Hand-over note, customer visit: technical college flying club

The club runs search exercises and enters student competitions. It wants an octocopter that carries three small quadcopters to a search area and lets them fly off one at a time. We supply all four aircraft. Volume is two sets a year.

**In the air**
- Payload: the three quadcopters, 2.4 kg together. They never return in flight; they land by themselves.
- 20 minutes' hover with everything aboard, landing with a fifth of the charge left.
- A held quadcopter must stay put when someone tugs it upward with 100 N. It must still come free on command while pulling with its full 40 N of thrust.
- The pilot must be able to stop the main motors from the transmitter even if the flight controller hangs.
- A short circuit in one arm must not cut power to the others.

**On the ground**
- Ready to fly: 14 kg at most, inside a 2.1 m circle with propellers turning, and under 0.9 m high.
- They land in rough grass. Only the landing gear may reach below 400 mm.
- An upright landing may put the whole weight on one foot.
- With the quadcopters off, two people carry it by opposite arm ends: 60 N at each.
- Students load the quadcopters by hand. One put in backwards must be obvious.
- A broken arm is changed in the field with hand tools.
- Dry weather only.

**Must fit what they own**
- Carrier pack: six cells, 22.2 V, 22 Ah, 200 × 91 × 64 mm, 2.65 kg.
- Quadcopter pack: four cells, 1.8 Ah, 105 × 35 × 28 mm.
- Quadcopter propellers: 5 inch.
- Ordinary metric screws.

**Money**
Parts and material should stay under €6,000 a set, with nothing spent on moulds or dies. The club has a plain workshop and will make its own spares where it can. Choice of processes and suppliers is open.

**Design reasoning**

**1. What the aircraft has to bear**

At the 14 kg ceiling each rotor hovers at 14 × 9.81 / 8 = 17.2 N. One foot may take 137 N, an arm end 60 N in carrying, and a held quadcopter 100 N upward.

**2. Quadcopters on top, inside the rotor ring**

Slung below, a craft, 205 mm tall with its cradle, under the hub plate at 544 mm would hang down to 339 mm, in the grass. On top it leaves by its own thrust. So a round 720 mm deck carries three stations. The small propellers run about 80 mm above the main ones. In plan the closest pair of discs is only 16 mm apart, so a craft must climb before it moves sideways.

**3. Eight 457 mm propellers**

- Motors on a 685 mm radius stand 524 mm apart, which leaves 67 mm between tips. The whole span is 1,827 mm.
- 381 mm propellers would need 457/381 = 1.2 times the ideal hover power, so they lose on flight time.
- A 340 rpm/V motor gives 0.028 N m/A, or 0.6 N m at its 22 A limit, for an estimated 28 N of thrust. Torque follows thrust: at an estimated 12.7 kg, hover takes 0.6 × 15.6/28 = 0.33 N m against 0.35 N m rated. The margin is thin, and the stronger motor in section 12 must widen it.
- Each propeller sits directly on its motor, which has two ball bearings.

**4. Arms that draw out of the hub**

- Each arm is a 25 × 1 mm tube in 6061-T6. Carrying bends it most at the outer clamp: 60 N × 530 mm / 435 mm³ = 73 MPa, well below the yield of about 240 MPa.
- Carbon tube would save roughly 0.4 kg over eight arms. The price aim spoke for aluminium, but section 12 leaves only 0.2 kg for larger propellers, stronger motors and arms 85 mm longer. Aluminium would use 8 × 85 mm × 0.2 g/mm = 0.14 kg of that on length alone, so the arms must be carbon.
- Two slit clamps, 65 mm apart, hold each tube between 3 mm phenolic plates. Carrying loads the inner one with 60 × 535/65 = 494 N, so each clamp is screwed to both plates.
- A shoulder sets the depth, a screw tip pins the tube, and a keyed plug under the deck parts the wiring.

**5. A latch that does not lean on its servo**

- A servo arm used as a hook would need 100 N × 10 mm = 1.0 N m; the 20 g servo peaks at 0.45 N m.
- Instead a 3 mm steel pin passes through a lug under the craft, between two cheeks. At 100 N its double shear is 100/(2 × 7.1) = 7 MPa, and the servo carries none of it.
- The servo's 10 mm crank swings 60° and draws the pin back 10 mm. It gives 45 N at peak. Friction under full thrust is about 2 × 40 × 0.25 = 20 N.
- The servo's rated torque gives only 15 N, so release relies on a peak lasting a tenth of a second.
- With no power the pin stays shut. A plain electromagnet would let its craft go.
- The craft's skids are 64 and 92 mm long, in matching grooves. A reversed craft stands high and does not seat.

**6. A deck light between stations, solid under them**

- The 4 mm plywood frame is opened between its ribs, except for a whole bay under each side craft and a 100 mm beam under the rear one. A 0.5 mm PET skin closes it.
- Eight posts stand on the hub and sixteen on collars round the arms, so the arms share the pull.
- I estimate 23 MPa and 4 mm of bend at 100 N, still to be tested.

**7. Legs for grass**

- Four 16 × 1 mm tubes, splayed by 5°, put the feet on a 540 mm circle. The lowest screw heads under the battery tray are 448 mm up.
- One foot at 137 N bends its leg at the socket's mouth: 137 × 42/166 = 35 MPa. I choose 7075 for the knocks beyond that.
- A foot snagged sideways twists the arm through a long lever. That is a weak spot: the side force that the arm's clamps and pin can hold must be worked out before release, and the legs braced if it is too low.

**8. Three quadcopters on a common airframe**

- A 3.04 mm 7075 frame carries four motors, 254 mm apart on the diagonal. A printed undercarriage holds the pack, the skids and the lug. Four M3 screws in brass inserts join it to the frame and take about 100/4 = 25 N each in the tug; tapping screws would not be the ordinary metric ones that the club owns.
- Two craft have a nose camera and the third a damped one looking down.
- The club's packs give about 1.8 × 0.8/13 h = 6.6 minutes of hover.

**9. Power shared, stop kept separate**

- Full load is 8 × 22 = 176 A plus electronics, through a 250 A plug, a 200 A sensor and 6 AWG leads.
- The distribution board hangs between the hub plates. A 30 A fuse feeds each arm.
- The release board hears the receiver directly and shuts a gate on all eight motor signals, even if the flight controller hangs. If the receiver drew its power through the flight controller, a failed supply there could leave the pilot unable to stop the propellers, so the receiver has its own 5 V regulator on the release board.
- Motor leads run along the tops of the arms. The compass stands on a mast, away from the heavy currents.

**10. Making two sets a year**

No family needs a mould.
- Motor mounts, leg sockets, collars, cradles, undercarriages, tube plugs and camera housings: PA12 printed from powder. Where mounts, sockets and collars grip a tube, slits and pinch bolts take up the fit.
- Hub plates, tray, flight controller's plate and craft top plates: phenolic laminate, routed, with inside corners rounded for the cutter.
- Deck layers, craft frames, backing rings and rubber pads: laser-cut flat.
- Tubes and masts: sawn; the tubes are drilled in jigs.
- Clamps: milled. Posts, caps, spools, mast sockets and lens hoods: turned.
- Damped camera plates: printed in PETG.
- Distribution and release boards: etched in FR4 and assembled.
- Bought: motors, propellers, speed controllers, packs, servos, radios, flight controllers, cameras, plugs, dampers, feet, brass inserts and screws.

**11. Assembly and service**

1. Screw the clamps to the upper hub plate and fit the electronics. Close it with the lower plate.
2. Build each arm with its collar loose. Slide it to its shoulder, then pin and pinch it from below.
3. Fit the legs.
4. Build the deck with its latches. Screw it to hub and collars, then pinch the collars where the deck has placed them.
5. Fit mast, tray and battery. Check each motor's direction, then fit the propellers.
6. Press the brass inserts into each undercarriage with a soldering iron. Build each quadcopter up on its cradle, which serves as the jig.

To change an arm, take out the battery and, where it blocks the key, the tray. Cut the cable tie that holds the hub's half of the plug to the arm, part the plug, undo the collar's two deck screws, take out the screw that pins the tube, slacken the two pinch screws, and draw the arm out. If it carries a leg, prop the hub first. With the battery out, a 120 mm hatch gives access to the fuses.

**12. Check against the brief**

- Payload, 2.4 kg: met by estimated thrust, 8 × 28 = 224 N against 137 N at the ceiling.
- Flying off one at a time: each craft has its own latch, but a safe climb, 16 mm in plan from a main disc, isn't shown. The drift in the main propellers' inflow must be worked out, then flown.
- 20 minutes with a fifth left: **missed**. A lighter estimate, 10.65 kg and 1.1 kW, would give 21 minutes. With aluminium, laminate and wiring I estimate 12.7 kg and 1.4 kW: 22 × 22.2 × 0.8/1,400 h = 16.7 minutes. Carbon arms, 0.4 kg lighter, would win back less than a minute. Twenty minutes allow 22 × 22.2 × 0.8 × 3 = 1,172 W, so the propellers must grow to 560 mm, on stronger motors and carbon arms at a 770 mm radius, which fills the 2.1 m circle and leaves 29 mm between tips. That gives 16.7 × 560/457 = 20.5 minutes at 12.7 kg and under 20 above 12.7 × (20.5/20)^(2/3) = 12.9 kg, so the new weight, and one such rotor's power at hover thrust, must be measured before the arms are ordered. Such a propeller needs about 0.33 × 560/457 = 0.40 N m in hover, above the present motor's 0.35 N m rated, so a stronger motor and a mount to suit it have to be chosen first. The model that follows doesn't have these rotors and arms yet, and that holds up its release.
- 14 kg: not shown yet; the estimate of 12.7 kg is only 9% under, so the set is to be weighed. Continuous motor torque runs out near 13.3 kg, so the stronger motor must be chosen for 14 kg.
- 2.1 m circle: met at 1.83 m with 457 mm propellers; the 560 mm ones fill it, so their span must be measured and the arms shortened if it is over. Under 0.9 m high: met, 0.805 m.
- 400 mm clear: met, 448 mm. Landing in rough grass stays open until the snagged foot is settled.
- 100 N tug: to be tested, chiefly the deck.
- Release under 40 N: to be tested; 45 N peak against 20 N.
- Carrying at 60 N: aluminium tube met at 73 MPa against 240 MPa; the longer carbon tube, at 60 × 615/435 = 85 MPa, printed mount and hub joint to be tested.
- Whole weight on one foot: tubes met, the leg at 35 MPa against some 500 and the aluminium arm at 137 × 115/435 = 36 MPa against 240; printed sockets, carbon arms and hub joint to be tested.
- Independent stop: provided, with the receiver fed apart from the flight controller; to be tested.
- Short in one arm: met by separate 30 A fuses, which the pack's 22 × 25 = 550 A will blow. Flight on seven rotors is to be tested.
- Backwards loading: met; the 92 mm skid is left standing 12 mm high on the short groove's funnel.
- Arm change with hand tools: met, with one new cable tie each time.
- Dry weather: met; the electronics are not sealed.
- The club's packs and 5 inch propellers: met, with 96 mm between the tray's posts, a 37 × 32 mm bay, and small motors at least 152 mm apart for 127 mm discs.
- Metric screws: met. The brass inserts in the undercarriages are to be proved in the 100 N tug.
- Own spares: met in part. The tubes can be sawn and drilled in the club's workshop; powder-printed parts must be ordered.
- €6,000: not costed; a set must be priced before release. Bought electronics and mould-free processes serve it; carbon arms, larger propellers and stronger motors add to the cost.

design.py (build123d, millimetres) builds the pieces and their assembly, and ends with product, the parts list, where each made piece names the folder of its shop programs. Its other words: bodies: what moves as one, the first standing still; joins: how the copies of a body hold; joints: a tree, each at 0 in the pose drawn; stops: copies that meet at the end of a range; loops: pins that close a linkage; cables: drawn only; order: each copy with the way it comes from, and how far; show: about six seconds of the product at work; yearly: how many are made in a year; spec: the ratings, loads, sizes and flows of such a product; drives: what moves each axis; tools: tool points with their payload; balances: it walks, flies, swims or balances. Part 1 of 4:

FILE: design.py
"""Eight-rotor carrier drone with three quadcopters latched on its deck."""

import math
from collections import namedtuple

from build123d import *


ON = (Align.CENTER, Align.CENTER, Align.MIN)
UNDER = (Align.CENTER, Align.CENTER, Align.MAX)
CUT = Mode.SUBTRACT
SIDES = (-1, 1)
CORNERS = ((-1, -1), (1, -1), (1, 1), (-1, 1))


def corners(x, y, about_y=0):
    return [(sx * x, about_y + sy * y) for sx, sy in CORNERS]


# ---------------------------------------------------------------- sizes: fasteners
M2_CLEAR, M3_CLEAR, M3_PIN = 2.4, 3.4, 3.2
INSERT_D, INSERT_L = 4, 5.7  # M3 heat-set insert, drawn without the knurl that melts into its hole
CAP_HEAD = {2: (3.8, 2, 1.5), 3: (5.5, 3, 2.5)}  # ISO 4762: head diameter, height, key
BUTTON_D, BUTTON_H, BUTTON_KEY = 5.7, 1.65, 2  # ISO 7380 M3
NUT = {2: (4, 1.6, 1.6), 3: (5.5, 2.4, 4), 5: (8, 4.7, 6.2)}  # across flats, hexagon height, whole height
SUNK_D, COUNTERSINK_D = 6.72, 7  # ISO 10642 M3, and its seat
SUNK_DEPTH = (COUNTERSINK_D - SUNK_D) / 2
WASHER_D, WASHER_T = 9, 0.8  # ISO 7093 M3, where a bolt clamps nylon or plywood
PRESS_NUT_D, PRESS_NUT_HOLE, PRESS_NUT_H = 5.6, 3.7, 1.5  # M2 broaching nut for laminate
SPACER_D = 6
LEAD_IN = 0.5
TAPE_T, STRAP_T = 0.4, 1

# ---------------------------------------------------------------- sizes: arms and rotors
ROTORS, ROTOR_R, ARM_Z = 8, 685, 563
ARM_STEP = 360 / ROTORS
BLADE_ANGLES = (83, 141, 6, 77, 36, 79, 1, 47)
TUBE_D, TUBE_WALL, TUBE_L, TUBE_START = 25, 1, 572, 81
COLLAR_D, COLLAR_PLAY, COLLAR_SLIT, EAR_L, EAR_T, EAR_BOLT = 33, 0.2, 2.5, 26, 12, 21  # pinch collars and their ears
TUBE_END = TUBE_START + TUBE_L
PLUG_L, PLUG_FLANGE, PLUG_WEB, PLUG_FIN, PLUG_PLAY = 37, 2, 8, 2, 0.3  # plugs in the tubes' ends

MOUNT_L, MOUNT_W, MOUNT_SEAT_D = 72, 35, 55  # length behind the motor's axis, sleeve width, seat
MOUNT_LOW, MOUNT_HIGH, MOUNT_RIM, MOUNT_ROUND = 16, 18, 3, 7
MOUNT_FLARE, MOUNT_FLARE_ANGLE, MOUNT_RAMP = 50, 108, (-28, -10)
MOUNT_WELL_D, MOUNT_CHANNEL_W, MOUNT_CHANNEL_Z = 49.5, 11, 17
MOUNT_FLOOR, MOUNT_POCKET_D, MOUNT_VENT_D = 5, 38, 10  # hollow under the seat
RING_D, RING_BORE, RING_T = 34, 16, 1.52  # spreads the motor screws' pull over the nylon
MOUNT_BOLT_X, MOUNT_BOLT_SEAT = -42, 14.2  # cross bolt under the leads, and its washers' seats above and below the axis
MOUNT_EAR_L, MOUNT_SLIT_L = 18, 22  # pinch ears under the sleeve

Outrunner = namedtuple("Outrunner", "d h base_d base_t stator_d stack slots poles shaft bearing_d bearing_w seat_d seat_h vent_d holes")
MAIN_MOTOR = Outrunner(47, 33, 40, 4, 41, 14, 24, 22, 4, 11, 4, 18, 3, 5, ((12.5, 0), (0, 12.5), (-12.5, 0), (0, -12.5)))  # 4114: four M3 on 25
SMALL_MOTOR = Outrunner(28, 19, 25.6, 4, 22, 6, 12, 14, 3, 8, 3, 11, 1.5, 4.4, ((8, 0), (0, 9.5), (-8, 0), (0, -9.5)))  # 2206: four M3 on 16 x 19
AIR_GAP, BELL_WALL, BELL_WEB, BELL_LIFT, BEARING_PLAY, BEARING_LOW = 0.3, 1, 1.5, 0.8, 0.06, 1.5  # inside the motors
MOTOR_LEAD_W, MOTOR_LEAD_T, MOTOR_LEAD_RISE, MOTOR_LEAD_END = 9.6, 3.4, -27, -35
PHASE_Z = 19  # phase leads over the mount

PROP_HUB_D, PROP_HUB_H, PROP_PILOT_H, PROP_THREAD_L = 22, 7, 8, 5.5
PROP_SCREWS = ((-6, 0), (6, 0))  # 18 inch carbon propeller: 4 mm pilot, two M3 at 12 mm
MAIN_BLADE = ((4, 19.5, 6, 0), (20, 21, 6, 2), (36, 22, 5.5, 9), (58, 30, 4.6, 16), (88, 40, 4, 16), (135, 37, 3.2, 11), (190, 29, 2.2, 8), (215, 22, 1.6, 7), (228.5, 11, 1, 6))  # radius, chord, thickness, twist
CAP_D, CAP_T, CAP_BORE = 20, 2.5, 4.1

ESC_R, ESC_L, ESC_W, ESC_H, ESC_ROUND, ESC_TAPE_R, ESC_TAPE_W = 415, 60, 30, 11, 3, 406, 25
BULLET_R, BULLET_L, BULLET_D, BULLET_PITCH, BULLET_TAPE_W = 519, 52, 5, 4.7, 16
BULLET_Z, YELLOW_ARMS = (TUBE_D + BULLET_D) / 2, (6, 7)
TIE_R, TIE_W, TIE_T, TIE_HEAD, TIE_LEAD_Z = 606, 3.6, 1.2, 6, 17
PHASE_D, PHASE_PITCH = 3, 3.1
XT60, FEED_PLUG_R = (16, 16, 8), 294  # each arm unplugs under the deck

# ---------------------------------------------------------------- sizes: hub
CLAMP_W, CLAMP_H, CLAMP_T, CLAMP_BOLT_Y, CLAMP_THREAD_L = 40, 32, 10, 16, 9
CLAMP_BORE, CLAMP_SLIT, CLAMP_STOP, CLAMP_STOP_D = 25.05, 1.2, 1, 22
CLAMP_RS = (TUBE_START - CLAMP_STOP + CLAMP_T / 2, 150)
HUB_T, HUB_R, HUB_VALLEY_R, HUB_LOBE_W, HUB_ROUND = 3, 160, 136, 48, 6
HUB_WINDOW_R, HUB_WINDOW_L, HUB_WINDOW_W, HUB_LIGHTENING = 101, 28, 20, (38, 24)
HUB_LOW_Z, HUB_TOP_Z = ARM_Z - CLAMP_H / 2 - HUB_T, ARM_Z + CLAMP_H / 2 + HUB_T
CLAMP_SCREWS = [(r, s * CLAMP_BOLT_Y) for r in CLAMP_RS for s in SIDES]
TUBE_HOLES = [r - TUBE_START for r in (CLAMP_RS[0], ROTOR_R + MOUNT_BOLT_X)]
HATCH_D = 120
HUB_SLOT = (40, 10, -30)  # width, length, place
POST_D, TRAY_POST_L, POST_THREAD_L = 8, 90, 8
DECK_POST_AF, DECK_POST_L, DECK_POST_R = 10, 10, 108
TRAY_POSTS = corners(52, 112)
TRAY_W, TRAY_L, TRAY_ROUND = 124, 244, 10
TRAY_WINDOW, TRAY_WINDOW_YS = (64, 24), (-88, -18, 18, 88)
TRAY_Z = HUB_LOW_Z - TRAY_POST_L - HUB_T
BATTERY, PAD_T, BATTERY_ROUND, BATTERY_CELLS = (91, 200, 64), 2, 4, 6
PAD_BORDER = 12
STRAP_W, STRAP_YS, STRAP_SLOT = 20, (-53, 53), (4.5, 24)
BATTERY_Z = TRAY_Z + HUB_T + PAD_T
MAIN_PLUG, MAIN_PLUG_Y, MAIN_POLE_X, MAIN_LEAD_D = (28, 24, 16), 118, 8, 8  # the leads are 6 AWG
MAIN_FLANGE, MAIN_FLANGE_PITCH = (52, 12, 3.5), 42
MAIN_SOCKET_BOLTS = [(s * MAIN_FLANGE_PITCH / 2, MAIN_PLUG_Y - MAIN_PLUG[1] / 2) for s in SIDES]
SENSOR, SENSOR_Y = (34, 18, 16), 70

# The power board hangs from the upper plate with its parts toward the hatch; its places are seen from that side
POWER_BOARD_AF, POWER_BOARD_T = 108, 2
POWER_BOARD_HOLES, POWER_BOARD_SLOT = corners(24, 24), (31, 8, HUB_SLOT[2])  # the slot's width, length and place
FEED_PAD_R, FEED_PAD_V, SIGNAL_PAD_V = 47, (7, -1), -8  # on the line between two arms: plus, minus, signal
BATTERY_PADS = ((11, 10), (-11, 10))
BATTERY_WIRE_HOLE, FEED_WIRE_HOLE = 5.6, 2.4  # 6 and 14 AWG
POWER_BOARD_PORTS = {"signals": (0, -21), "flight": (25, -12), "release": (-25, -12), "sensor": (0, 14)}
SIGNAL_WAYS, SIGNAL_PITCH = 10, 2.5  # JST XA, keyed and latched

# ---------------------------------------------------------------- sizes: avionics in the deck's window
BOARD_T, BOARD_LIFT = 1.6, 10
DAMPER_GAP, DAMPER_D, DAMPER_NECK_D, DAMPER_LIP_D, DAMPER_LIP_H, DAMPER_BORE, DAMPED_T = 12, 12, 6, 8, 1.5, 3, 3
FC, FC_Y, FC_PLATE, FC_STEP, FC_OUTPUTS = (46, 80, 16), 16, (76, 84), (10, 5), (28, 6.4)
FC_DAMPERS = corners(31, 34)
FC_SOCKETS = [(s * 13, y) for y in (-14, 0, 14, 28) for s in SIDES]
FC_Z = HUB_TOP_Z + DAMPER_GAP + DAMPED_T
RELEASE_BOARD, RELEASE_BOARD_Y = (72, 44), -56
RELEASE_BOARD_HOLES = corners(31, 17)
RELEASE_BOARD_Z = HUB_TOP_Z + BOARD_LIFT
RELEASE_PORTS = {"supply": (19, 15), "flight": (5, 15), "radio": (-9, 15), "latches": ((-23, -8), (-23, 8), (29, -2))}
RADIO, RADIO_X, AERIAL_D, AERIAL_L = (22, 46, 8), 60, 3, 30
MAST_AT, MAST_D, MAST_L, CRAFT_MAST_L = (10, 70), 4, 173, 93
SOCKET_D, SOCKET_T, SOCKET_BOSS_D, SOCKET_H, SOCKET_DEPTH, SOCKET_BORE = 20, 2.5, 8, 17, 14, 4.1
SOCKET_SCREWS, GPS_THREAD_L = ((-7, 0), (7, 0)), 5  # two screws at each end of a mast keep the compass's heading
SOCKET_FLOOR = SOCKET_H - SOCKET_DEPTH
GPS_D, GPS_H, CRAFT_GPS_D, SMALL_GPS_D, CRAFT_GPS_H = 58, 13, 56, 44, 15
CRAFT_GPS_ROUND, SMALL_GPS_ROUND, SEAM_W, SEAM_Z = 7, 2, 0.6, 4
GPS_RIB_W, GPS_RIB_PITCH, GPS_RIB_SWEEP = 1.5, 10, 30

# ---------------------------------------------------------------- sizes: legs
LEG_R, LEG_SPLAY, LEG_D, LEG_WALL, LEG_L, LEG_START = 222, 5, 16, 1, 538, 20
LEG_SOCKET_L, LEG_SOCKET_D, LEG_SOCKET_END, LEG_BOLT_S = 40, 27, 66, 30
LEG_PINCH_XS, LEG_BOSS_D, COLLAR_BOSS_W = (-10, 10), 8, 35  # the collar's pinch bolts and shear bolts
LEG_EAR_L, LEG_EAR_H, LEG_EAR_BOLT, LEG_SLIT_L = 23, 12, 18, 26  # the socket's own pinch ears
FOOT_D, FOOT_TOP, FOOT_BORE = 26, 10, 15.5  # the rubber is stretched over the tube
FOOT_S = (ARM_Z - FOOT_D / 2) / math.cos(math.radians(LEG_SPLAY))
LEG_BAND_S, LEG_BAND_W = 458, 25

# ---------------------------------------------------------------- sizes: deck
DECK_D, RIM_W, FRAME_T, SKIN_T, RIM_T = 720, 14, 4, 0.5, 3
FRAME_RING_W, FRAME_RIB_W, FRAME_HUB_D, FRAME_BEAM_W, FRAME_ROUND = 34, 24, 250, 100, 6  # ribs under the skin
WINDOW, WINDOW_LIP = (88, 162), 4
NOTCH_X, NOTCH_YS = 258, (-232, -182)
FRAME_Z = HUB_TOP_Z + DECK_POST_L
SKIN_Z = FRAME_Z + FRAME_T
RIM_Z = SKIN_Z + SKIN_T
DECK_Z = RIM_Z + RIM_T
STATIONS = ((-256, -120, 8), (0, 250, 0), (247, -105, 0))  # left, rear, right: x, y, heading
STRIP_SPANS, STRIP_BACK = {0: (-45, 70), 2: (-49, 49)}, 135  # side strips of the rim, across their stations
REAR_PAD, REAR_PAD_Y = (150, 176), -29
SADDLE_R, SADDLE_T, SADDLE_W, SADDLE_SCREW_Y, SADDLE_TUNNEL_W, SADDLE_WING_T = 335, 11, 54, 21.5, 22, 7
DECK_STRAP_END, DECK_STRAP_SLOT = -343, (22, 3)
BUCKLE, BUCKLE_BAR, BUCKLE_Y = (30, 26, 5), (36, 6), -171

# ---------------------------------------------------------------- sizes: latch
CRADLE, CRADLE_T, CRADLE_ROUND = (86, 100), 2.5, 5
CRADLE_BOLTS = corners(17, 44) + [(13, 8), (-13, -10)]  # the last two take the pin's pull straight into the deck
CRADLE_WINDOWS = ((0, -26, 52, 22), (19, 26, 14, 22))
SKID_X, SKID_W, SKID_H, SKID_PLAY = 36, 4, 7, 0.6
SKIDS = ((-SKID_X, 64), (SKID_X, 92))  # place and length: unequal, so that a craft seats one way round only
GROOVE_WALL, GROOVE_H, FUNNEL_H, FUNNEL_FLARE = 2, 5.5, 9, 7
PIN_D, PIN_L, PIN_Z, PIN_TIP, PIN_GUIDE_D, LUG_HOLE_D, LUG_LEAD_IN = 3, 45, 9, -6.3, 3.3, 3.6, 0.8
LUG_W, LUG_T, LUG_TIP, LUG_WEDGE, LUG_PLAY = 11, 5, 2, 2.5, 0.8
GUIDE_W, GUIDE_L, GUIDE_H, STOP_T = 14, 8, 13, 6
CHEEK_H, CHEEK_MOUTH = 20, 18  # the cheeks open upward into a vee for the lug
SPOOL_D, SPOOL_CORE_D, SPOOL_L, SPOOL_BORE, SPOOL_PLAY = 14, 5, 11, 3.03, 0.5
SPOOL_GROOVE, SPOOL_GROOVE_AT, SPOOL_SCREW_AT, SET_SCREW_L = 2.15, 7.5, 3.2, 5  # from the spool's back
CRANK_R, CRANK_NEAREST, LATCH_SWING = 10, 3.8, 60
PIN_TRAVEL = 2 * CRANK_R * math.sin(math.radians(LATCH_SWING / 2))
LUG_ROOM = LUG_T / 2 + LUG_PLAY
SPOOL_Y = LUG_ROOM + GUIDE_L
SPOOL_BACK = SPOOL_Y + SPOOL_L
SERVO_X, SERVO_Y = -CRANK_R - CRANK_NEAREST, SPOOL_BACK - SPOOL_GROOVE_AT + PIN_TRAVEL / 2
SERVO_L, SERVO_W, SERVO_EARS, SERVO_EAR_T, SERVO_PITCH = 22.8, 12.2, 32.3, 2.5, 27.8  # 20 g micro servo
SERVO_UP, SERVO_DOWN, SERVO_AXIS, SERVO_BOSS_D, SERVO_BOSS_H, SERVO_SPLINE_D, SERVO_SPLINE_H = 6.8, 15.9, 6.1, 11.6, 4, 4.8, 3
SERVO_MID = SERVO_AXIS - SERVO_L / 2
HORN_TOP, HORN_T, HORN_HUB_D, HORN_TIP_D = 16, 2, 7.2, 5.4
SERVO_HOLES = [(SERVO_X, SERVO_Y + SERVO_MID + s * SERVO_PITCH / 2) for s in SIDES]
SERVO_WINDOW, SERVO_NOTCH = (16, 36), (5.4, 1.5)  # the notch passes the lead as the servo drops in
SERVO_PLUG, SERVO_PLUG_AT, SERVO_PLUG_SIDES = (24, 11, 3), (38, 34), (1, -1, -1)  # the servo's own 2.54 mm plug in its extension lead

# ---------------------------------------------------------------- sizes: small craft (origin on the deck under its centre, nose to -y)
CRAFT_MOTOR_X, CRAFT_MOTOR_Y, CRAFT_SWEEP = 102, 76, 19
CRAFT_BLADE_ANGLES = ((117, 36, 75, 96), (119, 75, 115, 101), (5, 13, 63, 9))
CRAFT_Z, CRAFT_T, CRAFT_BODY, CRAFT_ARM_W, CRAFT_ARM_L, CRAFT_PAD_D, CRAFT_ROUND = 56, 3.04, (58, 173), 24, 86, 31, 4
CRAFT_TOP = CRAFT_Z + CRAFT_T
CRAFT_SHAFT_HOLE_D, CRAFT_WINDOWS = 7, ((-66, 30, 28), (0, 16, 56))  # place, width, length
NOSE_W, NOSE_END, NOSE_BOLTS = 40, -100, ((-14, -93), (14, -93))
PILLARS, PILLAR_L = [(s * 24, y) for y in (-81, 0, 81) for s in SIDES], 30
LID_T, LID_TAIL, LID_TAIL_W, LID_WINDOW, LID_WINDOW_Y, LID_MAST_Y = 2, 116, 36, (14, 18), 48, 72
LID_Z = CRAFT_TOP + PILLAR_L
LID_TOP = LID_Z + LID_T
MAST_ENDS = (1, 1, -1)  # tail or nose
STACK_BOARD, STACK_LOW, STACK_GAP = 38, 3, 8
STACK_HOLES = corners(15.25, 15.25)  # the 30.5 mm flight stack pattern
CRAFT_BOARD_Z = CRAFT_TOP + STACK_LOW
FLIGHT_BOARD_Z = CRAFT_BOARD_Z + BOARD_T + STACK_GAP
CRAFT_FEED_PADS = ((8, 15), (3, 15))  # plus and minus of one corner
CRAFT_BATTERY_PAD_X, CRAFT_5V_PORT = 15.5, (0, 8)
CRAFT_BATTERY_WIRE_HOLE, CRAFT_FEED_WIRE_HOLE = 3.8, 2
SMALL_HUB_D, SMALL_HUB_H, SMALL_STUD_D, SMALL_STUD_L = 13, 7, 5, 14
SMALL_BLADE = ((4.5, 6, 3, 30), (12, 9, 2.2, 33), (24, 14, 1.7, 30), (38, 15, 1.4, 23), (52, 13, 1.1, 18), (60, 10.5, 0.9, 15), (63.3, 7, 0.8, 14))
SMALL_LEAD, SMALL_ESC, SMALL_ESC_X = (8, 6, 3.4), (26, 14, 6), -43
CRAFT_BATTERY, CRAFT_STRAP_W, CRAFT_STRAP_Y = (35, 105, 28), 12, -44
BAY_W, BAY_L, BAY_WALL, BAY_BOSS_D, BAY_BOSS_H, BAY_WINDOW, STRUT_W, STRUT_Z = 37, 70, 2, 8, 12, (40, 18), 8, 42
BAY_Z, BAY_SCREWS, BAY_HATCH, BAY_MOUTH, BAY_STOP = 23, corners(23.5, 28), (22, 20), 1, (3, 10)  # the front stop's thickness and height
GRIP_T, GRIP_BORDER = 1, 5  # rubber under the pack
CRAFT_BATTERY_Z = BAY_Z + GRIP_T
GATE_Y, GATE_Z, GATE_POST, GATE_H, GATE_SLOT = CRAFT_BATTERY[1] / 2 + STRAP_T, 35, 5, 24, 2.5  # a strap closes the bay behind the pack
XT90, CRAFT_PLUG_Y, CRAFT_LEAD_D = (21, 21, 10), -112, 5  # the leads are 10 AWG
BEAM_W, BEAM_CHEEK_H = XT90[0] + 2 * BAY_WALL + LEAD_IN, 7
KEEL_W, KEEL_Z, KEEL_ROOT = 3, 14, -14  # ribs under the bay
HOUSING_W, HOUSING_TOP, HOUSING_BACK, HOUSING_WALL, HOUSING_FLOOR, HOUSING_FACET, HOUSING_CHIN, HOUSING_SLOT = 52, 109, -87, 2.5, 3, 7, 4.5, (28, 5)
CAMERA_AT, CAMERA_TILT, CAMERA_D, CAMERA_L, CAMERA_PROUD, CAMERA_PLAY, CAMERA_PIVOT = (0, -117, 82), 15, 44, 14, 1.5, 0.4, -9
LENS_D, LENS_L, CAMERA_THREAD_L = 14, 11, 5
HOOD_D, HOOD_H, HOOD_LIP, HOOD_FACE_D, HOOD_BORE, HOOD_CROWN_R = 38, 10, 3, 18, 14.1, 16
GIMBAL, GIMBAL_Y, GIMBAL_WINDOW = (72, 38), -121, (36, 16)
GIMBAL_DAMPERS, GIMBAL_EAR_D, GIMBAL_EAR_AT = corners(29, 12), 22, (-33, -3)
GIMBAL_Z = CRAFT_TOP - DAMPER_GAP - DAMPED_T
DOWN_CAMERA, DOWN_CAMERA_X = (26, 14, 10), 22
COMPUTER, CRAFT_RECEIVER, CRAFT_RECEIVER_Y = (40, 62, 18), (18, 26, 6), 66
TRANSMITTER, TRANSMITTER_AT, WHIP_D, WHIP_L = (18, 28, 7), (-19, 56), 5, 52
CRAFT_RADIO, CRAFT_RADIO_AT = (38, 17, 9), ((30, 44), (30, 44), (-30, -44))
LINK, LINK_Y = (36, 30, 13), 101
NOSED, LINKED, GIMBALLED = (0, 1), (0, 2), 2  # which craft carry what


# ---------------------------------------------------------------- shared outlines
def hull(rounds, grow=0):
    """The outline that a band takes round circles (x, y, r), listed anticlockwise."""
    pairs = list(zip(rounds, rounds[1:] + rounds[:1]))
    leaves = [math.atan2(b[1] - a[1], b[0] - a[0]) - math.acos((a[2] - b[2]) / math.dist(a[:2], b[:2])) for a, b in pairs]
    with BuildSketch() as outline:
        with BuildLine():
            for k, (a, b) in enumerate(pairs):
                CenterArc(a[:2], a[2] + grow, math.degrees(leaves[k - 1]), math.degrees(leaves[k] - leaves[k - 1]) % 360)
                Line(*[(x + (r + grow) * math.cos(leaves[k]), y + (r + grow) * math.sin(leaves[k])) for x, y, r in (a, b)])
        make_face()
    return outline.sketch


def band(rounds, thickness, width):
    """Tape or a tie, wound about x."""
    with BuildPart() as wound:
        with BuildSketch(Plane.YZ):
            add(hull(rounds, thickness))
            add(hull(rounds), mode=CUT)
        extrude(amount=width / 2, both=True)
    return wound.part


def strap(width, height, band_width):
    """Webbing closed round a block that stands on z = 0, about y."""
    with BuildPart() as loop:
        with BuildSketch(Plane.XZ):
            with Locations((0, height / 2)):
                RectangleRounded(width + 2 * STRAP_T, height + 2 * STRAP_T, STRAP_T)
                Rectangle(width, height, mode=CUT)
        extrude(amount=band_width / 2, both=True)
    return loop.part


def case(size, radius):
    """A module's case with rounded corners, standing on z = 0."""
    with BuildPart() as box:
        with BuildSketch():
            RectangleRounded(size[0], size[1], radius)
        extrude(amount=size[2])
        chamfer(box.edges().group_by(Axis.Z)[-1], radius / 3)
    return box.part


def blade(rows, hand):
    """One blade along x; hand 1 turns anticlockwise, seen from above."""
    with BuildPart() as wing:
        for radius, chord, thick, twist in rows:
            turns = [math.radians(a) for a in range(0, 360, 30)]
            foil = [Vector(chord / 2 * math.cos(t), thick / 2 * math.sin(t) * (1 + 0.3 * math.cos(t))).rotate(Axis.Z, twist) for t in turns]
            with BuildSketch(Plane.YZ.offset(radius)):
                with BuildLine():
                    add(Edge.make_spline([(hand * p.X, p.Y) for p in foil], periodic=True, parameters=list(range(len(foil) + 1))))
                make_face()
        loft()
    return wing.part


def inside_corners(sketch):
    """Corners of a sketch that a round cutter can't reach."""
    face, found = sketch.face(), []
    for vertex in face.vertices():
        probes = [Vector(vertex) + Vector(0.5, 0, 0).rotate(Axis.Z, a + 7) for a in range(0, 360, 15)]
        if sum(face.is_inside(p) for p in probes) > 13:
            found.append(vertex)
    return found


# ---------------------------------------------------------------- standard parts
def make_cap_screw(d, length):
    head_d, head_h, key = CAP_HEAD[d]
    with BuildPart() as screw:
        Cylinder(head_d / 2, head_h, align=ON)
        Cylinder(d / 2, length, align=UNDER)
        with BuildSketch(Plane.XY.offset(head_h)):
            RegularPolygon(key / 2, 6, major_radius=False)
        extrude(amount=-head_h / 2, mode=CUT)
    return screw.part


def make_button_screw(length):
    with BuildPart() as screw:
        Cone(BUTTON_D / 2, BUTTON_D / 4, BUTTON_H, align=ON)
        Cylinder(3 / 2, length, align=UNDER)
        with BuildSketch(Plane.XY.offset(BUTTON_H)):
            RegularPolygon(BUTTON_KEY / 2, 6, major_radius=False)
        extrude(amount=-BUTTON_H / 2, mode=CUT)
    return screw.part


def make_sunk_screw(length):
    with BuildPart() as screw:
        Cone(3 / 2, SUNK_D / 2, (SUNK_D - 3) / 2, align=UNDER)
        Cylinder(3 / 2, length, align=UNDER)
        with BuildSketch():
            RegularPolygon(BUTTON_KEY / 2, 6, major_radius=False)
        extrude(amount=-1.1, mode=CUT)
    return screw.part


def make_set_screw(length):
    with BuildPart() as screw:
        Cylinder(3 / 2, length, align=UNDER)
        chamfer(screw.edges().sort_by(Axis.Z)[0], 0.35)
        with BuildSketch():
            RegularPolygon(1.5 / 2, 6, major_radius=False)
        extrude(amount=-2, mode=CUT)
    return screw.part


def make_insert():
    """It stands flush in its hole, below z = 0."""
    with BuildPart() as sleeve:
        Cylinder(INSERT_D / 2, INSERT_L, align=UNDER)
        Hole(3 / 2)
    return sleeve.part


def make_nut(d):
    flats, hexagon_h, height = NUT[d]
    with BuildPart() as nut:
        with BuildSketch():
            RegularPolygon(flats / 2, 6, major_radius=False)
        extrude(amount=hexagon_h)
        Cylinder(flats * 0.46, height, align=ON)
        Hole(d / 2)
    return nut.part


def make_press_nut():
    """Its knurled shank stands in the plate, above z = 0."""
    with BuildPart() as nut:
        Cylinder(PRESS_NUT_D / 2, PRESS_NUT_H, align=UNDER)
        Cylinder(PRESS_NUT_HOLE / 2, PRESS_NUT_H, align=ON)
        Hole(2 / 2)
    return nut.part


def make_washer():
    with BuildPart() as washer:
        Cylinder(WASHER_D / 2, WASHER_T, align=ON)
        Hole(M3_PIN / 2)
    return washer.part


def make_spacer(length, bore=M3_PIN):
    with BuildPart() as spacer:
        Cylinder(SPACER_D / 2, length, align=ON)
        chamfer(spacer.edges().filter_by(GeomType.CIRCLE), 0.2)
        Hole(bore / 2)
    return spacer.part


def make_latch_pin():
    with BuildPart() as pin:
        Cylinder(PIN_D / 2, PIN_L, align=ON)
        chamfer(pin.edges().filter_by(GeomType.CIRCLE), 0.3)
    return pin.part


def make_damper():
    """Hollow rubber ball whose necks button into two plates."""
    with BuildPart() as damper:
        with BuildSketch(Plane.XZ):
            with BuildLine():
                lip, neck, bore = DAMPER_LIP_D / 2, DAMPER_NECK_D / 2, DAMPER_BORE / 2
                plate, end = DAMPER_GAP / 2 + DAMPED_T, DAMPER_GAP / 2 + DAMPED_T + DAMPER_LIP_H
                for s in SIDES:
                    Polyline((lip, s * DAMPER_GAP / 2), (neck, s * DAMPER_GAP / 2), (neck, s * plate), (lip, s * plate), (neck, s * end), (bore, s * end), (bore, s * DAMPER_GAP / 3))
                ThreePointArc((lip, -DAMPER_GAP / 2), (DAMPER_D / 2, 0), (lip, DAMPER_GAP / 2))
                ThreePointArc((bore, -DAMPER_GAP / 3), (lip, 0), (bore, DAMPER_GAP / 3))
            make_face()
        revolve(axis=Axis.Z)
    return damper.part


# ---------------------------------------------------------------- outrunner motors, sold as units
def motor_roof(m):
    """Height of the underside of the bell's spokes."""
    return m.h - m.seat_h - BELL_WEB


def bearing_heights(m):
    return BEARING_LOW, motor_roof(m) - 2 * BELL_LIFT - m.bearing_w


def motor_base(m):
    with BuildPart() as base:
        with BuildSketch():
            Circle(m.base_d / 2)
            with PolarLocations(m.base_d / 2, 4, 45):
                Circle(m.base_d / 6, mode=CUT)
        extrude(amount=m.base_t)
        Cylinder(m.bearing_d / 2 + BELL_WALL, bearing_heights(m)[1] + m.bearing_w, align=ON)
        Hole(m.bearing_d / 2 - BELL_WALL / 2)
        Cylinder(m.bearing_d / 2, BEARING_LOW + m.bearing_w, align=ON, mode=CUT)
        with Locations((0, 0, bearing_heights(m)[1])):
            Cylinder(m.bearing_d / 2, m.bearing_w, align=ON, mode=CUT)
        with Locations(*m.holes):
            Hole(3 / 2)
    return base.part


def make_motor_stator(m):
    low, high = m.base_t + BELL_LIFT, motor_roof(m) - 2 * BELL_LIFT
    with BuildPart() as stator:
        with Locations((0, 0, (low + high) / 2)):
            Cylinder(m.stator_d / 2, m.stack)
            Cylinder(m.stator_d / 2 - BELL_WALL, high - low)
            with PolarLocations(m.stator_d * 0.42, m.slots):
                Box(m.stator_d * 0.3, BELL_WALL, m.h, mode=CUT)
        Hole(m.bearing_d / 2 + BELL_WALL)
    return stator.part


def make_motor_bearing(m):
    with BuildPart() as bearing:
        Cylinder(m.bearing_d / 2, m.bearing_w, align=ON)
        Hole((m.shaft + BEARING_PLAY) / 2)
        with BuildSketch(Plane.XY, Plane.XY.offset(m.bearing_w)):  # the shields lie below the rings
            Circle(m.bearing_d * 0.42)
            Circle(m.shaft * 0.7, mode=CUT)
        extrude(amount=0.2, both=True, mode=CUT)
    return bearing.part


def motor_bell(m):
    skirt, roof, magnet_r = m.base_t + BELL_LIFT, motor_roof(m), m.stator_d / 2 + AIR_GAP
    with BuildPart() as bell:
        with Locations((0, 0, skirt)):
            Cylinder(m.d / 2, roof + BELL_WEB - skirt, align=ON)
            chamfer(bell.edges().sort_by(Axis.Z)[-1], BELL_WALL)
            Cylinder(m.d / 2 - BELL_WALL, roof - skirt, align=ON, mode=CUT)
        with BuildSketch(Plane.XY.offset((skirt + roof - m.stack) / 2 - BELL_LIFT)):  # magnets
            with PolarLocations(magnet_r, m.poles):
                Rectangle(m.d / 2 - BELL_WALL - magnet_r, 4.8 * magnet_r / m.poles, align=(Align.MIN, Align.CENTER))
        extrude(amount=m.stack)
        with BuildSketch(Plane.XY.offset(roof)):  # air windows between six spokes
            with PolarLocations(m.seat_d / 2 + m.vent_d * 0.6, 6, 30):
                Circle(m.vent_d / 2)
        extrude(amount=BELL_WEB, mode=CUT)
        with Locations((0, 0, m.h)):
            Cylinder(m.seat_d / 2, m.h - roof + 1.5 * BELL_LIFT, align=UNDER)
            Cylinder(m.shaft / 2, m.h - BEARING_LOW / 3, align=UNDER)
        with Locations((0, 0, BEARING_LOW - BEARING_PLAY)):  # the shaft's clip
            Cylinder(m.shaft * 0.7, BEARING_LOW / 3, align=UNDER)
    return bell.part


def make_main_motor_base():
    with BuildPart() as base:
        add(motor_base(MAIN_MOTOR))
        with BuildSketch(Plane.XZ):  # the sleeved leads rise to the top of the mount
            with BuildLine():
                FilletPolyline((2 - MAIN_MOTOR.base_d / 2, MAIN_MOTOR.base_t / 2), (MOTOR_LEAD_RISE, MAIN_MOTOR.base_t / 2), (MOTOR_LEAD_RISE, PHASE_Z), (MOTOR_LEAD_END, PHASE_Z), radius=MOTOR_LEAD_T)
            trace(line_width=MOTOR_LEAD_T)
        extrude(amount=MOTOR_LEAD_W / 2, both=True)
    return base.part


def make_main_motor_bell():
    with BuildPart() as bell:
        add(motor_bell(MAIN_MOTOR))
        with Locations((0, 0, MAIN_MOTOR.h)):
            Cylinder(MAIN_MOTOR.shaft / 2, PROP_PILOT_H, align=ON)
            with Locations(*PROP_SCREWS):
                Cylinder(3 / 2, PROP_THREAD_L, align=UNDER, mode=CUT)
    return bell.part


def make_small_motor_base():
    with BuildPart() as base:
        add(motor_base(SMALL_MOTOR))
        with Locations((-SMALL_MOTOR.base_d / 2 - 1, 0)):  # the sleeve of the leads
            Box(*SMALL_LEAD, align=ON)
    return base.part


def make_small_motor_bell():
    with BuildPart() as bell:
        add(motor_bell(SMALL_MOTOR))
        with Locations((0, 0, SMALL_MOTOR.h)):
            Cylinder(SMALL_STUD_D / 2, SMALL_STUD_L, align=ON)
        chamfer(bell.edges().sort_by(Axis.Z)[-1], LEAD_IN)
    return bell.part


# ---------------------------------------------------------------- arms
MOUNT_SEATS = [Pos(MOUNT_BOLT_X, 0) * Rot(turn, 0, 0) * Pos(0, 0, MOUNT_BOLT_SEAT) for turn in (0, 180)]
MOUNT_PINCH = Pos(MOUNT_EAR_L / 2 - MOUNT_L, 0, -EAR_BOLT) * Rot(90, 0, 0)


def make_arm_tube():
    with BuildPart() as tube:
        with BuildSketch(Plane.YZ):
            Circle(TUBE_D / 2)
            Circle(TUBE_D / 2 - TUBE_WALL, mode=CUT)
        extrude(amount=TUBE_L)
        with Locations(*[(x, 0) for x in TUBE_HOLES]):
            Hole(M3_PIN / 2)
        with Locations(*[Pos(LEG_R + x - TUBE_START, 0) * Rot(90, 0, 0) for x in LEG_PINCH_XS]):  # a leg's shear bolts, level with the neutral axis
            Hole(M3_PIN / 2)
    return tube.part


def make_tube_plug(d, wall, bolt):
    """Fills a tube's end, so that the cross bolt clamps through solid"""
    with BuildPart() as plug:
        Cylinder((d - 2 * wall - PLUG_PLAY) / 2, PLUG_L, align=UNDER)
        chamfer(plug.edges().sort_by(Axis.Z)[0], 2 * LEAD_IN)
        with GridLocations(PLUG_WEB + d, PLUG_FIN + d, 2, 2):
            Box(d, d, PLUG_L, align=UNDER, mode=CUT)
        Cylinder(d / 2, PLUG_FLANGE, align=ON)
        with Locations(Pos(0, 0, bolt) * Rot(90, 0, 0)):
            Hole(M3_CLEAR / 2)
    return plug.part


def make_arm_plug():
    return make_tube_plug(TUBE_D, TUBE_WALL, ROTOR_R + MOUNT_BOLT_X - TUBE_END)


def make_backing_ring():
    with BuildPart() as ring:
        Cylinder(RING_D / 2, RING_T, align=ON)
        Hole(RING_BORE / 2)
        with Locations(*MAIN_MOTOR.holes):
            Hole(M3_CLEAR / 2)
    return ring.part


def make_motor_mount():
    """A slit sleeve that is pinched on the tube and widens to the motor's round seat; the origin is the middle of that seat."""
    seat_r, tube_end = MOUNT_SEAT_D / 2, TUBE_END + PLUG_FLANGE - ROTOR_R
    with BuildPart() as mount:
        with BuildSketch(Plane.XY.offset(-MOUNT_LOW)):
            with BuildLine():
                seat = CenterArc((0, 0), seat_r, -MOUNT_FLARE_ANGLE, 2 * MOUNT_FLARE_ANGLE)
                Polyline((-MOUNT_FLARE, MOUNT_W / 2), (-MOUNT_L, MOUNT_W / 2), (-MOUNT_L, -MOUNT_W / 2), (-MOUNT_FLARE, -MOUNT_W / 2))
                Spline(seat @ 1, (-MOUNT_FLARE, MOUNT_W / 2), tangents=(seat % 1, (-1, 0)))
                Spline((-MOUNT_FLARE, -MOUNT_W / 2), seat @ 0, tangents=((1, 0), seat % 0))
            make_face()
        extrude(amount=MOUNT_LOW + MOUNT_HIGH)
        fillet([e for e in mount.edges().filter_by(Plane.XY) if e.center().X > 1 - MOUNT_L], MOUNT_ROUND)
        with BuildSketch(Plane.XZ) as ramp:  # the sleeve falls to a low rim round the motor
            Polygon((MOUNT_RAMP[0], MOUNT_HIGH + 1), (MOUNT_RAMP[1], MOUNT_RIM), (MOUNT_SEAT_D, MOUNT_RIM), (MOUNT_SEAT_D, MOUNT_HIGH + 1), align=None)
            fillet(ramp.vertices().sort_by(Axis.X)[1], 2 * MOUNT_ROUND)
        extrude(amount=MOUNT_SEAT_D, both=True, mode=CUT)
        Cylinder(MOUNT_WELL_D / 2, MOUNT_SEAT_D, align=ON, mode=CUT)
        with BuildSketch(Plane.YZ.offset(tube_end)):
            Circle((TUBE_D + COLLAR_PLAY) / 2)
        extrude(amount=-MOUNT_L, mode=CUT)
        chamfer(mount.faces().sort_by(Axis.X)[0].inner_wires()[0].edges(), LEAD_IN)
        with BuildSketch(Plane.XZ):  # channel for the phase leads
            Polygon((-MOUNT_L, MOUNT_CHANNEL_Z), (tube_end - 3, MOUNT_CHANNEL_Z), (tube_end - 3, 0), (0, 0), (0, MOUNT_SEAT_D), (-MOUNT_L, MOUNT_SEAT_D), align=None)
        extrude(amount=MOUNT_CHANNEL_W / 2, both=True, mode=CUT)
        with Locations((0, 0, -MOUNT_FLOOR)):
            Cylinder(MOUNT_POCKET_D / 2, MOUNT_LOW, align=UNDER, mode=CUT)
        Hole(MOUNT_VENT_D / 2)
        with Locations(*MAIN_MOTOR.holes, (MOUNT_BOLT_X, 0)):
            Hole(M3_CLEAR / 2)
        with Locations(*MOUNT_SEATS):
            Cylinder((WASHER_D + LEAD_IN) / 2, MOUNT_HIGH, align=ON, mode=CUT)
        with Locations((-MOUNT_L, 0, -EAR_L)):  # ears and slit
            Box(MOUNT_EAR_L, EAR_T, EAR_L - MOUNT_LOW, align=(Align.MIN, Align.CENTER, Align.MIN))
            Box(MOUNT_SLIT_L, COLLAR_SLIT, EAR_L, align=(Align.MIN, Align.CENTER, Align.MIN), mode=CUT)
        with Locations(MOUNT_PINCH):
            Hole(M3_CLEAR / 2)
    return mount.part


def make_main_propeller(hand):
    with BuildPart() as propeller:
        Cylinder(PROP_HUB_D / 2, PROP_HUB_H, align=ON)
        with Locations((0, 0, PROP_HUB_H / 2)), PolarLocations(0, 2):
            add(blade(MAIN_BLADE, hand))
        Hole(CAP_BORE / 2)
        with Locations(*PROP_SCREWS):
            Hole(M3_PIN / 2)
    return propeller.part


def make_propeller_cap():
    with BuildPart() as cap:
        Cylinder(CAP_D / 2, CAP_T, align=ON)
        chamfer(cap.edges().sort_by(Axis.Z)[-1], LEAD_IN)
        Hole(CAP_BORE / 2)
        with Locations(*PROP_SCREWS):
            Hole(M3_PIN / 2)
    return cap.part


def make_speed_controller():
    """A sleeved board that lies on the tube; the origin is on the tube's axis."""
    with BuildPart() as controller:
        with BuildSketch(Plane.YZ):
            with Locations((0, (TUBE_D + ESC_H) / 2)):
                RectangleRounded(ESC_W, ESC_H, ESC_ROUND)
        extrude(amount=ESC_L / 2, both=True)
        chamfer(controller.edges().filter_by(Plane.YZ), ESC_ROUND / 2)
    return controller.part


def make_controller_tape():
    y, low, high = ESC_W / 2 - ESC_ROUND, TUBE_D / 2 + ESC_ROUND, TUBE_D / 2 + ESC_H - ESC_ROUND
    return band([(0, 0, TUBE_D / 2), (y, low, ESC_ROUND), (y, high, ESC_ROUND), (-y, high, ESC_ROUND), (-y, low, ESC_ROUND)], TAPE_T, ESC_TAPE_W)


def make_phase_plug():
    """Three mated 3.5 mm bullet plugs in their sleeves."""
    with BuildPart() as plug:
        with BuildSketch(Plane.YZ):
            with Locations(*[(k * BULLET_PITCH, BULLET_Z) for k in (-1, 0, 1)]):
                Circle(BULLET_D / 2)
        extrude(amount=BULLET_L / 2, both=True)
    return plug.part


def make_plug_tape():
    return band([(0, 0, TUBE_D / 2), (BULLET_PITCH, BULLET_Z, BULLET_D / 2), (-BULLET_PITCH, BULLET_Z, BULLET_D / 2)], TAPE_T, BULLET_TAPE_W)


def make_cable_tie(over, head_angle):
    """Drawn tight round the arm and two corners (y, z, radius) of what lies on it."""
    y, z, radius = over
    with BuildPart() as tie:
        add(band([(0, 0, TUBE_D / 2), (y, z, radius), (-y, z, radius)], TIE_T, TIE_W))
        with Locations(Rot(head_angle, 0, 0) * Pos(0, 0, (TUBE_D + TIE_T) / 2)):
            Box(TIE_HEAD, TIE_HEAD, TIE_HEAD - TIE_T / 2, align=ON)
    return tie.part


# ---------------------------------------------------------------- hub
def tube_clamp(inner):
    """A block between the hub plates, slit on one side; the slit stays open at the loosest fit, so the pinch screw's torque sets the grip. The origin is on the tube's axis."""
    with BuildPart() as clamp:
        with BuildSketch(Plane.YZ):
            Rectangle(CLAMP_W, CLAMP_H)
            Circle(CLAMP_STOP_D / 2, mode=CUT)
        extrude(amount=CLAMP_T / 2, both=True)
        with BuildSketch(Plane.YZ.offset(CLAMP_T / 2)):  # the inner block keeps a shoulder for the tube's end
            Circle(CLAMP_BORE / 2)
        extrude(amount=CLAMP_STOP * inner - CLAMP_T, mode=CUT)
        chamfer(clamp.edges().filter_by(GeomType.CIRCLE).filter_by(lambda e: e.radius > TUBE_D / 2 and abs(e.arc_center.X) > (CLAMP_T - CLAMP_STOP) / 2), LEAD_IN)
        with Locations(*[Rot(turn, 0, 0) * Pos(0, s * CLAMP_BOLT_Y, CLAMP_H / 2) for turn, s in ((0, -1), (180, 1))]):  # the solid side is screwed to both plates
            Hole(3 / 2, CLAMP_THREAD_L)
        with Locations((0, CLAMP_BOLT_Y)):  # the pinch screw passes the lower jaw and draws the upper one
            Hole(3 / 2)
            Cylinder(M3_CLEAR / 2, CLAMP_H / 2, align=UNDER, mode=CUT)
        if inner:  # a screw's tip pins the tube
            Cylinder(3 / 2, CLAMP_H / 2, align=UNDER, mode=CUT)
        Box(CLAMP_T, CLAMP_W / 2, CLAMP_SLIT, align=(Align.CENTER, Align.MIN, Align.CENTER), mode=CUT)
    return clamp.part


def make_inner_clamp():
    return tube_clamp(True)


def make_outer_clamp():
    return tube_clamp(False)


def hub_outline():
    """Eight lobes, with the clamps' holes."""
    with BuildSketch() as outline:
        Circle(HUB_VALLEY_R)
        with PolarLocations(HUB_R / 2, ROTORS):
            Rectangle(HUB_R, HUB_LOBE_W)
        fillet([v for v in outline.vertices() if abs(v.Y) > 1], HUB_ROUND)
        with PolarLocations(0, ROTORS), Locations(*CLAMP_SCREWS):
            Circle(M3_CLEAR / 2, mode=CUT)
    return outline.sketch


def make_lower_hub_plate():
    with BuildPart() as plate:
        with BuildSketch():
            add(hub_outline())
            Circle(HATCH_D / 2, mode=CUT)  # with the battery out, a hand reaches the fuses and sockets here
            with PolarLocations(HUB_WINDOW_R, ROTORS, ARM_STEP / 2):  # a driver reaches the deck's screws through these
                RectangleRounded(HUB_WINDOW_L, HUB_WINDOW_W, HUB_ROUND, mode=CUT)
        extrude(amount=HUB_T)
        with PolarLocations(CLAMP_RS[0], ROTORS):
            Hole(M3_CLEAR / 2)
        with Locations(*TRAY_POSTS, *MAIN_SOCKET_BOLTS):
            Hole(M3_CLEAR / 2)
    return plate.part


def make_upper_hub_plate():
    with BuildPart() as plate:
        with BuildSketch():
            add(hub_outline())
            with Locations((0, HUB_SLOT[2])):
                RectangleRounded(*HUB_SLOT[:2], HUB_ROUND / 2, mode=CUT)
            with PolarLocations(sum(CLAMP_RS) / 2, ROTORS):  # lightening between the clamps
                RectangleRounded(*HUB_LIGHTENING, HUB_ROUND, mode=CUT)
        extrude(amount=HUB_T)
        with PolarLocations(DECK_POST_R, ROTORS, ARM_STEP / 2):
            Hole(M3_CLEAR / 2)
        with Locations(*POWER_BOARD_HOLES, *[(x, RELEASE_BOARD_Y + y) for x, y in RELEASE_BOARD_HOLES]):
            Hole(M3_CLEAR / 2)
        with Locations(MAST_AT), Locations(*SOCKET_SCREWS):
            Hole(PRESS_NUT_HOLE / 2)
        with Locations((0, FC_Y)), Locations(*FC_DAMPERS):
            Hole(DAMPER_NECK_D / 2)
    return plate.part


def make_deck_post():
    """Tapped through for a screw from each end; a spanner holds it."""
    with BuildPart() as post:
        with BuildSketch():
            RegularPolygon(DECK_POST_AF / 2, 6, major_radius=False)
        extrude(amount=DECK_POST_L)
        Hole(3 / 2)
    return post.part


def make_tray_post():
    with BuildPart() as post:
        Cylinder(POST_D / 2, TRAY_POST_L, align=ON)
        chamfer(post.edges().filter_by(GeomType.CIRCLE), LEAD_IN)
        with Locations(Pos(0, 0, TRAY_POST_L), Rot(180, 0, 0)):
            Hole(3 / 2, POST_THREAD_L)
    return post.part


def make_battery_tray():
    with BuildPart() as tray:
        with BuildSketch():
            RectangleRounded(TRAY_W, TRAY_L, TRAY_ROUND)
            with Locations(*[(0, y) for y in TRAY_WINDOW_YS]):
                RectangleRounded(*TRAY_WINDOW, HUB_ROUND, mode=CUT)
            with Locations(*[(s * (BATTERY[0] + STRAP_SLOT[0]) / 2, y) for s in SIDES for y in STRAP_YS]):
                SlotOverall(STRAP_SLOT[1] + STRAP_SLOT[0], STRAP_SLOT[0], rotation=90, mode=CUT)
        extrude(amount=HUB_T)
        with Locations(*TRAY_POSTS):
            Hole(M3_CLEAR / 2)
    return tray.part


def make_battery_pad():
    with BuildPart() as pad:
        with BuildSketch():
            RectangleRounded(BATTERY[0] - BATTERY_ROUND, BATTERY[1], BATTERY_ROUND)
            RectangleRounded(BATTERY[0] - 2 * PAD_BORDER, BATTERY[1] - 2 * PAD_BORDER, BATTERY_ROUND, mode=CUT)
        extrude(amount=PAD_T)
    return pad.part


def make_battery(size, cells):
    """Pouch cells stacked in a shrink sleeve; their edges show at the ends."""
    with BuildPart() as pack:
        Box(*size, align=ON)
        fillet(pack.edges().filter_by(Axis.Y), size[2] / 16)
        with Locations(*[(0, s * size[1] / 2, k * size[2] / cells) for s in SIDES for k in range(1, cells)]):
            Box(size[0] * 0.8, 1, 1, mode=CUT)
    return pack.part


def make_battery_strap():
    return strap(BATTERY[0], HUB_T + PAD_T + BATTERY[2], STRAP_W)


def make_plug_half(size):
    """Half of a keyed two-pole power plug; it mates on y = 0 and lies toward +y."""
    with BuildPart() as plug:
        Box(*size, align=(Align.CENTER, Align.MIN, Align.MIN))
        chamfer(plug.edges().filter_by(Axis.Y).group_by(Axis.X)[0], size[2] / 4)
        fillet(plug.edges().filter_by(Axis.Y).group_by(Axis.X)[-1], LEAD_IN)
        with Locations(*[(0, size[1] * k / 6, size[2]) for k in (2, 3, 4)]):  # grip
            Box(size[0] / 2, 1, 1, mode=CUT)
    return plug.part


def make_battery_socket():
    """The fixed half of the main plug, on a flange with two ears."""
    with BuildPart() as socket:
        with Locations((0, 0, MAIN_FLANGE[2])):
            add(make_plug_half(MAIN_PLUG))
        with BuildSketch():
            with Locations((0, MAIN_PLUG[1] / 2)):
                SlotOverall(*MAIN_FLANGE[:2])
                with GridLocations(MAIN_FLANGE_PITCH, 0, 2, 1):
                    Circle(M3_CLEAR / 2, mode=CUT)
        extrude(amount=MAIN_FLANGE[2])
    return socket.part


def make_current_sensor():
    return case(SENSOR, 3)


def make_power_board():
    with BuildPart() as board:
        with BuildSketch():
            RegularPolygon(POWER_BOARD_AF / 2, ROTORS, major_radius=False)
            with Locations((0, POWER_BOARD_SLOT[2])):  # plugs and leads come down through this from the avionics
                RectangleRounded(*POWER_BOARD_SLOT[:2], HUB_ROUND / 3, mode=CUT)
        extrude(amount=POWER_BOARD_T)
        with Locations(*POWER_BOARD_HOLES):
            Hole(M3_PIN / 2)
        with Locations(*BATTERY_PADS):
            Hole(BATTERY_WIRE_HOLE / 2)
        with PolarLocations(FEED_PAD_R, ROTORS, ARM_STEP / 2), Locations(*[(0, v) for v in FEED_PAD_V]):
            Hole(FEED_WIRE_HOLE / 2)
    return board.part


# ---------------------------------------------------------------- avionics
def make_release_board():
    with BuildPart() as board:
        Box(*RELEASE_BOARD, BOARD_T, align=ON)
        with Locations(*RELEASE_BOARD_HOLES):
            Hole(M3_PIN / 2)
    return board.part


def make_controller_plate():
    with BuildPart() as plate:
        with BuildSketch():
            RectangleRounded(*FC_PLATE, HUB_ROUND)
            RectangleRounded(FC[0] / 2, FC[1] / 2, HUB_ROUND, mode=CUT)
        extrude(amount=DAMPED_T)
        with Locations(*FC_DAMPERS):
            Hole(DAMPER_NECK_D / 2)
    return plate.part


def make_flight_controller():
    with BuildPart() as controller:
        add(case(FC, 5))
        with Locations((0, (FC_STEP[0] - FC[1]) / 2, FC[2])):  # the step, with the motor signals' plug latched in its socket
            Box(FC[0], *FC_STEP, align=UNDER, mode=CUT)
            Box(*FC_OUTPUTS, FC_STEP[1], align=UNDER)
            with Locations((0, -FC_OUTPUTS[1] / 2)):
                Box(FC_OUTPUTS[0] / 4, FC_OUTPUTS[1] / 2, FC_STEP[1], align=UNDER)
        with Locations(*[(x, y, FC[2]) for x, y in FC_SOCKETS]):
            Box(11, 4.5, 1, align=UNDER, mode=CUT)
    return controller.part


def make_radio():
    with BuildPart() as radio:
        add(case(RADIO, 2))
        with Locations(Pos(0, 0, RADIO[2] - AERIAL_D + LEAD_IN) * Rot(-90, 0, 0)):
            Cylinder(AERIAL_D / 2, RADIO[1] / 2 + AERIAL_L, align=ON)
    return radio.part

def make_mast_socket():
    """Foot and head of a mast."""
    with BuildPart() as socket:
        Cylinder(SOCKET_D / 2, SOCKET_T, align=ON)
        Cylinder(SOCKET_BOSS_D / 2, SOCKET_H, align=ON)
        chamfer(socket.edges().sort_by(Axis.Z)[-1], LEAD_IN)
        with Locations((0, 0, SOCKET_H)):
            Hole(SOCKET_BORE / 2, SOCKET_DEPTH)
        with Locations(*SOCKET_SCREWS):
            Hole(M2_CLEAR / 2)
    return socket.part


def make_mast_rod(length):
    with BuildPart() as rod:
        Cylinder(MAST_D / 2, length, align=ON)
    return rod.part


def make_carrier_gps():
    with BuildPart() as receiver:
        with BuildSketch() as plan:
            RegularPolygon(GPS_D / 2, 6, rotation=30)
            fillet(plan.vertices(), GPS_H / 2)
        extrude(amount=GPS_H)
        chamfer(receiver.edges().group_by(Axis.Z)[-1], GPS_H / 5)
        with BuildSketch(Plane.XY.offset(GPS_H)):  # a spine with swept ribs on the lid
            Rectangle(GPS_RIB_W, GPS_D - GPS_H)
            with GridLocations(0, GPS_RIB_PITCH, 1, 3), Locations((0, -GPS_RIB_PITCH / 2)):
                with Locations(*[Rot(0, 0, 90 + s * (90 - GPS_RIB_SWEEP)) for s in SIDES]):
                    Rectangle(GPS_D / 3, GPS_RIB_W, align=(Align.MIN, Align.CENTER))
        extrude(amount=SEAM_W)
        with BuildSketch(Plane.XY.offset(SEAM_Z)):  # the seam of the case
            Circle(GPS_D)
            add(offset(plan.sketch, -SEAM_W, mode=Mode.PRIVATE), mode=CUT)
        extrude(amount=SEAM_W, mode=CUT)
        with Locations(*SOCKET_SCREWS):
            Cylinder(2 / 2, GPS_THREAD_L, align=ON, mode=CUT)
    return receiver.part


def make_craft_gps(d, top_round):
    with BuildPart() as receiver:
        Cylinder(d / 2, CRAFT_GPS_H, align=ON)
        fillet(receiver.edges().sort_by(Axis.Z)[-1], top_round)
        fillet(receiver.edges().sort_by(Axis.Z)[0], CRAFT_GPS_H / 6)
        with BuildSketch(Plane.XY.offset(SEAM_Z)):  # the seam of the case
            Circle(d)
            Circle(d / 2 - SEAM_W, mode=CUT)
        extrude(amount=SEAM_W, mode=CUT)
        with Locations(*SOCKET_SCREWS):
            Cylinder(2 / 2, GPS_THREAD_L, align=ON, mode=CUT)
    return receiver.part


# ---------------------------------------------------------------- legs
LEG_AXIS = Rot(0, -LEG_SPLAY, 0)
LEG_PINCHES = [*[Pos(x, 0, EAR_BOLT) * Rot(90, 0, 0) for x in LEG_PINCH_XS], LEG_AXIS * Pos(-LEG_EAR_BOLT, 0, LEG_EAR_H / 2 - LEG_SOCKET_END) * Rot(90, 0, 0)]
LEG_SHEARS = [Pos(x, 0) * Rot(90, 0, 0) for x in LEG_PINCH_XS]


def make_leg_socket():
    """A pinch collar on the arm, with a splayed socket under it that is pinched on the leg; two shear bolts keep it from turning"""
    bore, leg_bore = (TUBE_D + COLLAR_PLAY) / 2, (LEG_D + COLLAR_PLAY) / 2
    with BuildPart() as socket:
        with BuildSketch(Plane.YZ):
            Circle(COLLAR_D / 2)
            Rectangle(EAR_T, EAR_L, align=(Align.CENTER, Align.MIN))
        extrude(amount=LEG_SOCKET_L / 2, both=True)
        with Locations(*LEG_SHEARS):
            Cylinder(LEG_BOSS_D / 2, COLLAR_BOSS_W)
        with Locations(LEG_AXIS):
            Cylinder(LEG_SOCKET_D / 2, LEG_SOCKET_END, align=UNDER)
            with Locations((0, 0, -LEG_SOCKET_END)):
                Box(LEG_EAR_L, EAR_T, LEG_EAR_H, align=(Align.MAX, Align.CENTER, Align.MIN))
                Cylinder(leg_bore, LEG_SOCKET_END - LEG_START + PLUG_FLANGE, align=ON, mode=CUT)
                Cone(leg_bore + 1, leg_bore, 1, align=ON, mode=CUT)
                Box(LEG_EAR_L, COLLAR_SLIT, LEG_SLIT_L, align=(Align.MAX, Align.CENTER, Align.MIN), mode=CUT)
            with Locations(Pos(0, 0, -LEG_BOLT_S) * Rot(90, 0, 0)):
                with Locations(Pos(0, 0, LEG_SOCKET_D / 2), Rot(180, 0, 0) * Pos(0, 0, LEG_SOCKET_D / 2)):
                    Cylinder(LEG_BOSS_D / 2, 2, align=UNDER)
                Hole(M3_CLEAR / 2)
        Cylinder(bore, LEG_SOCKET_L, rotation=(0, 90, 0), mode=CUT)
        chamfer(socket.edges().filter_by(GeomType.CIRCLE).filter_by(lambda e: abs(e.radius - bore) < 0.01), LEAD_IN)
        Box(LEG_SOCKET_L, COLLAR_SLIT, EAR_L, align=ON, mode=CUT)
        with Locations(*LEG_PINCHES, *LEG_SHEARS):
            Hole(M3_CLEAR / 2)
    return socket.part


def make_leg_tube():
    with BuildPart() as tube:
        Cylinder(LEG_D / 2, LEG_L, align=UNDER)
        Hole(LEG_D / 2 - LEG_WALL)
        with Locations(Pos(0, 0, LEG_START - LEG_BOLT_S) * Rot(90, 0, 0)):
            Hole(M3_PIN / 2)
    return tube.part


def make_leg_plug():
    return make_tube_plug(LEG_D, LEG_WALL, LEG_START - LEG_BOLT_S)


def make_foot():
    with BuildPart() as foot:
        with BuildSketch(Plane.XZ):
            with BuildLine():
                floor = FOOT_S - LEG_START - LEG_L
                ball = CenterArc((0, 0), FOOT_D / 2, -90, 90)
                Polyline(ball @ 1, (FOOT_D / 2 - 2, FOOT_TOP), (FOOT_BORE / 2, FOOT_TOP), (FOOT_BORE / 2, floor), (0, floor), ball @ 0)
            make_face()
        revolve(axis=Axis.Z)
    return foot.part


def make_leg_band():
    with BuildPart() as wound:
        Cylinder(LEG_D / 2 + TAPE_T, LEG_BAND_W)
        Hole(LEG_D / 2)
    return wound.part


# ---------------------------------------------------------------- deck
STATION_PLACES = [Pos(x, y) * Rot(0, 0, heading) for x, y, heading in STATIONS]
HUB_POSTS = [Rot(0, 0, (k + 0.5) * ARM_STEP) * Pos(DECK_POST_R, 0) for k in range(ROTORS)]
SADDLE_POSTS = [Rot(0, 0, k * ARM_STEP) * Pos(SADDLE_R, s * SADDLE_SCREW_Y) for k in range(ROTORS) for s in SIDES]
DECK_POST_PLACES = HUB_POSTS + SADDLE_POSTS
SADDLE_PINCH = Pos(0, 0, -EAR_BOLT) * Rot(90, 0, 0)


def latch_openings():
    """What a latch needs in each layer of the deck"""
    with BuildSketch() as openings:
        with Locations(*CRADLE_BOLTS):
            Circle(M3_CLEAR / 2)
        with Locations((SERVO_X, SERVO_Y + SERVO_MID)):
            RectangleRounded(*SERVO_WINDOW, 2)
    return openings.sketch


def deck_notch():
    """A gap in the rim, under the right craft's camera."""
    with BuildSketch() as notch:
        with Locations((NOTCH_X, NOTCH_YS[0])):
            Rectangle(DECK_D / 2, NOTCH_YS[1] - NOTCH_YS[0], align=Align.MIN)
    return notch.sketch
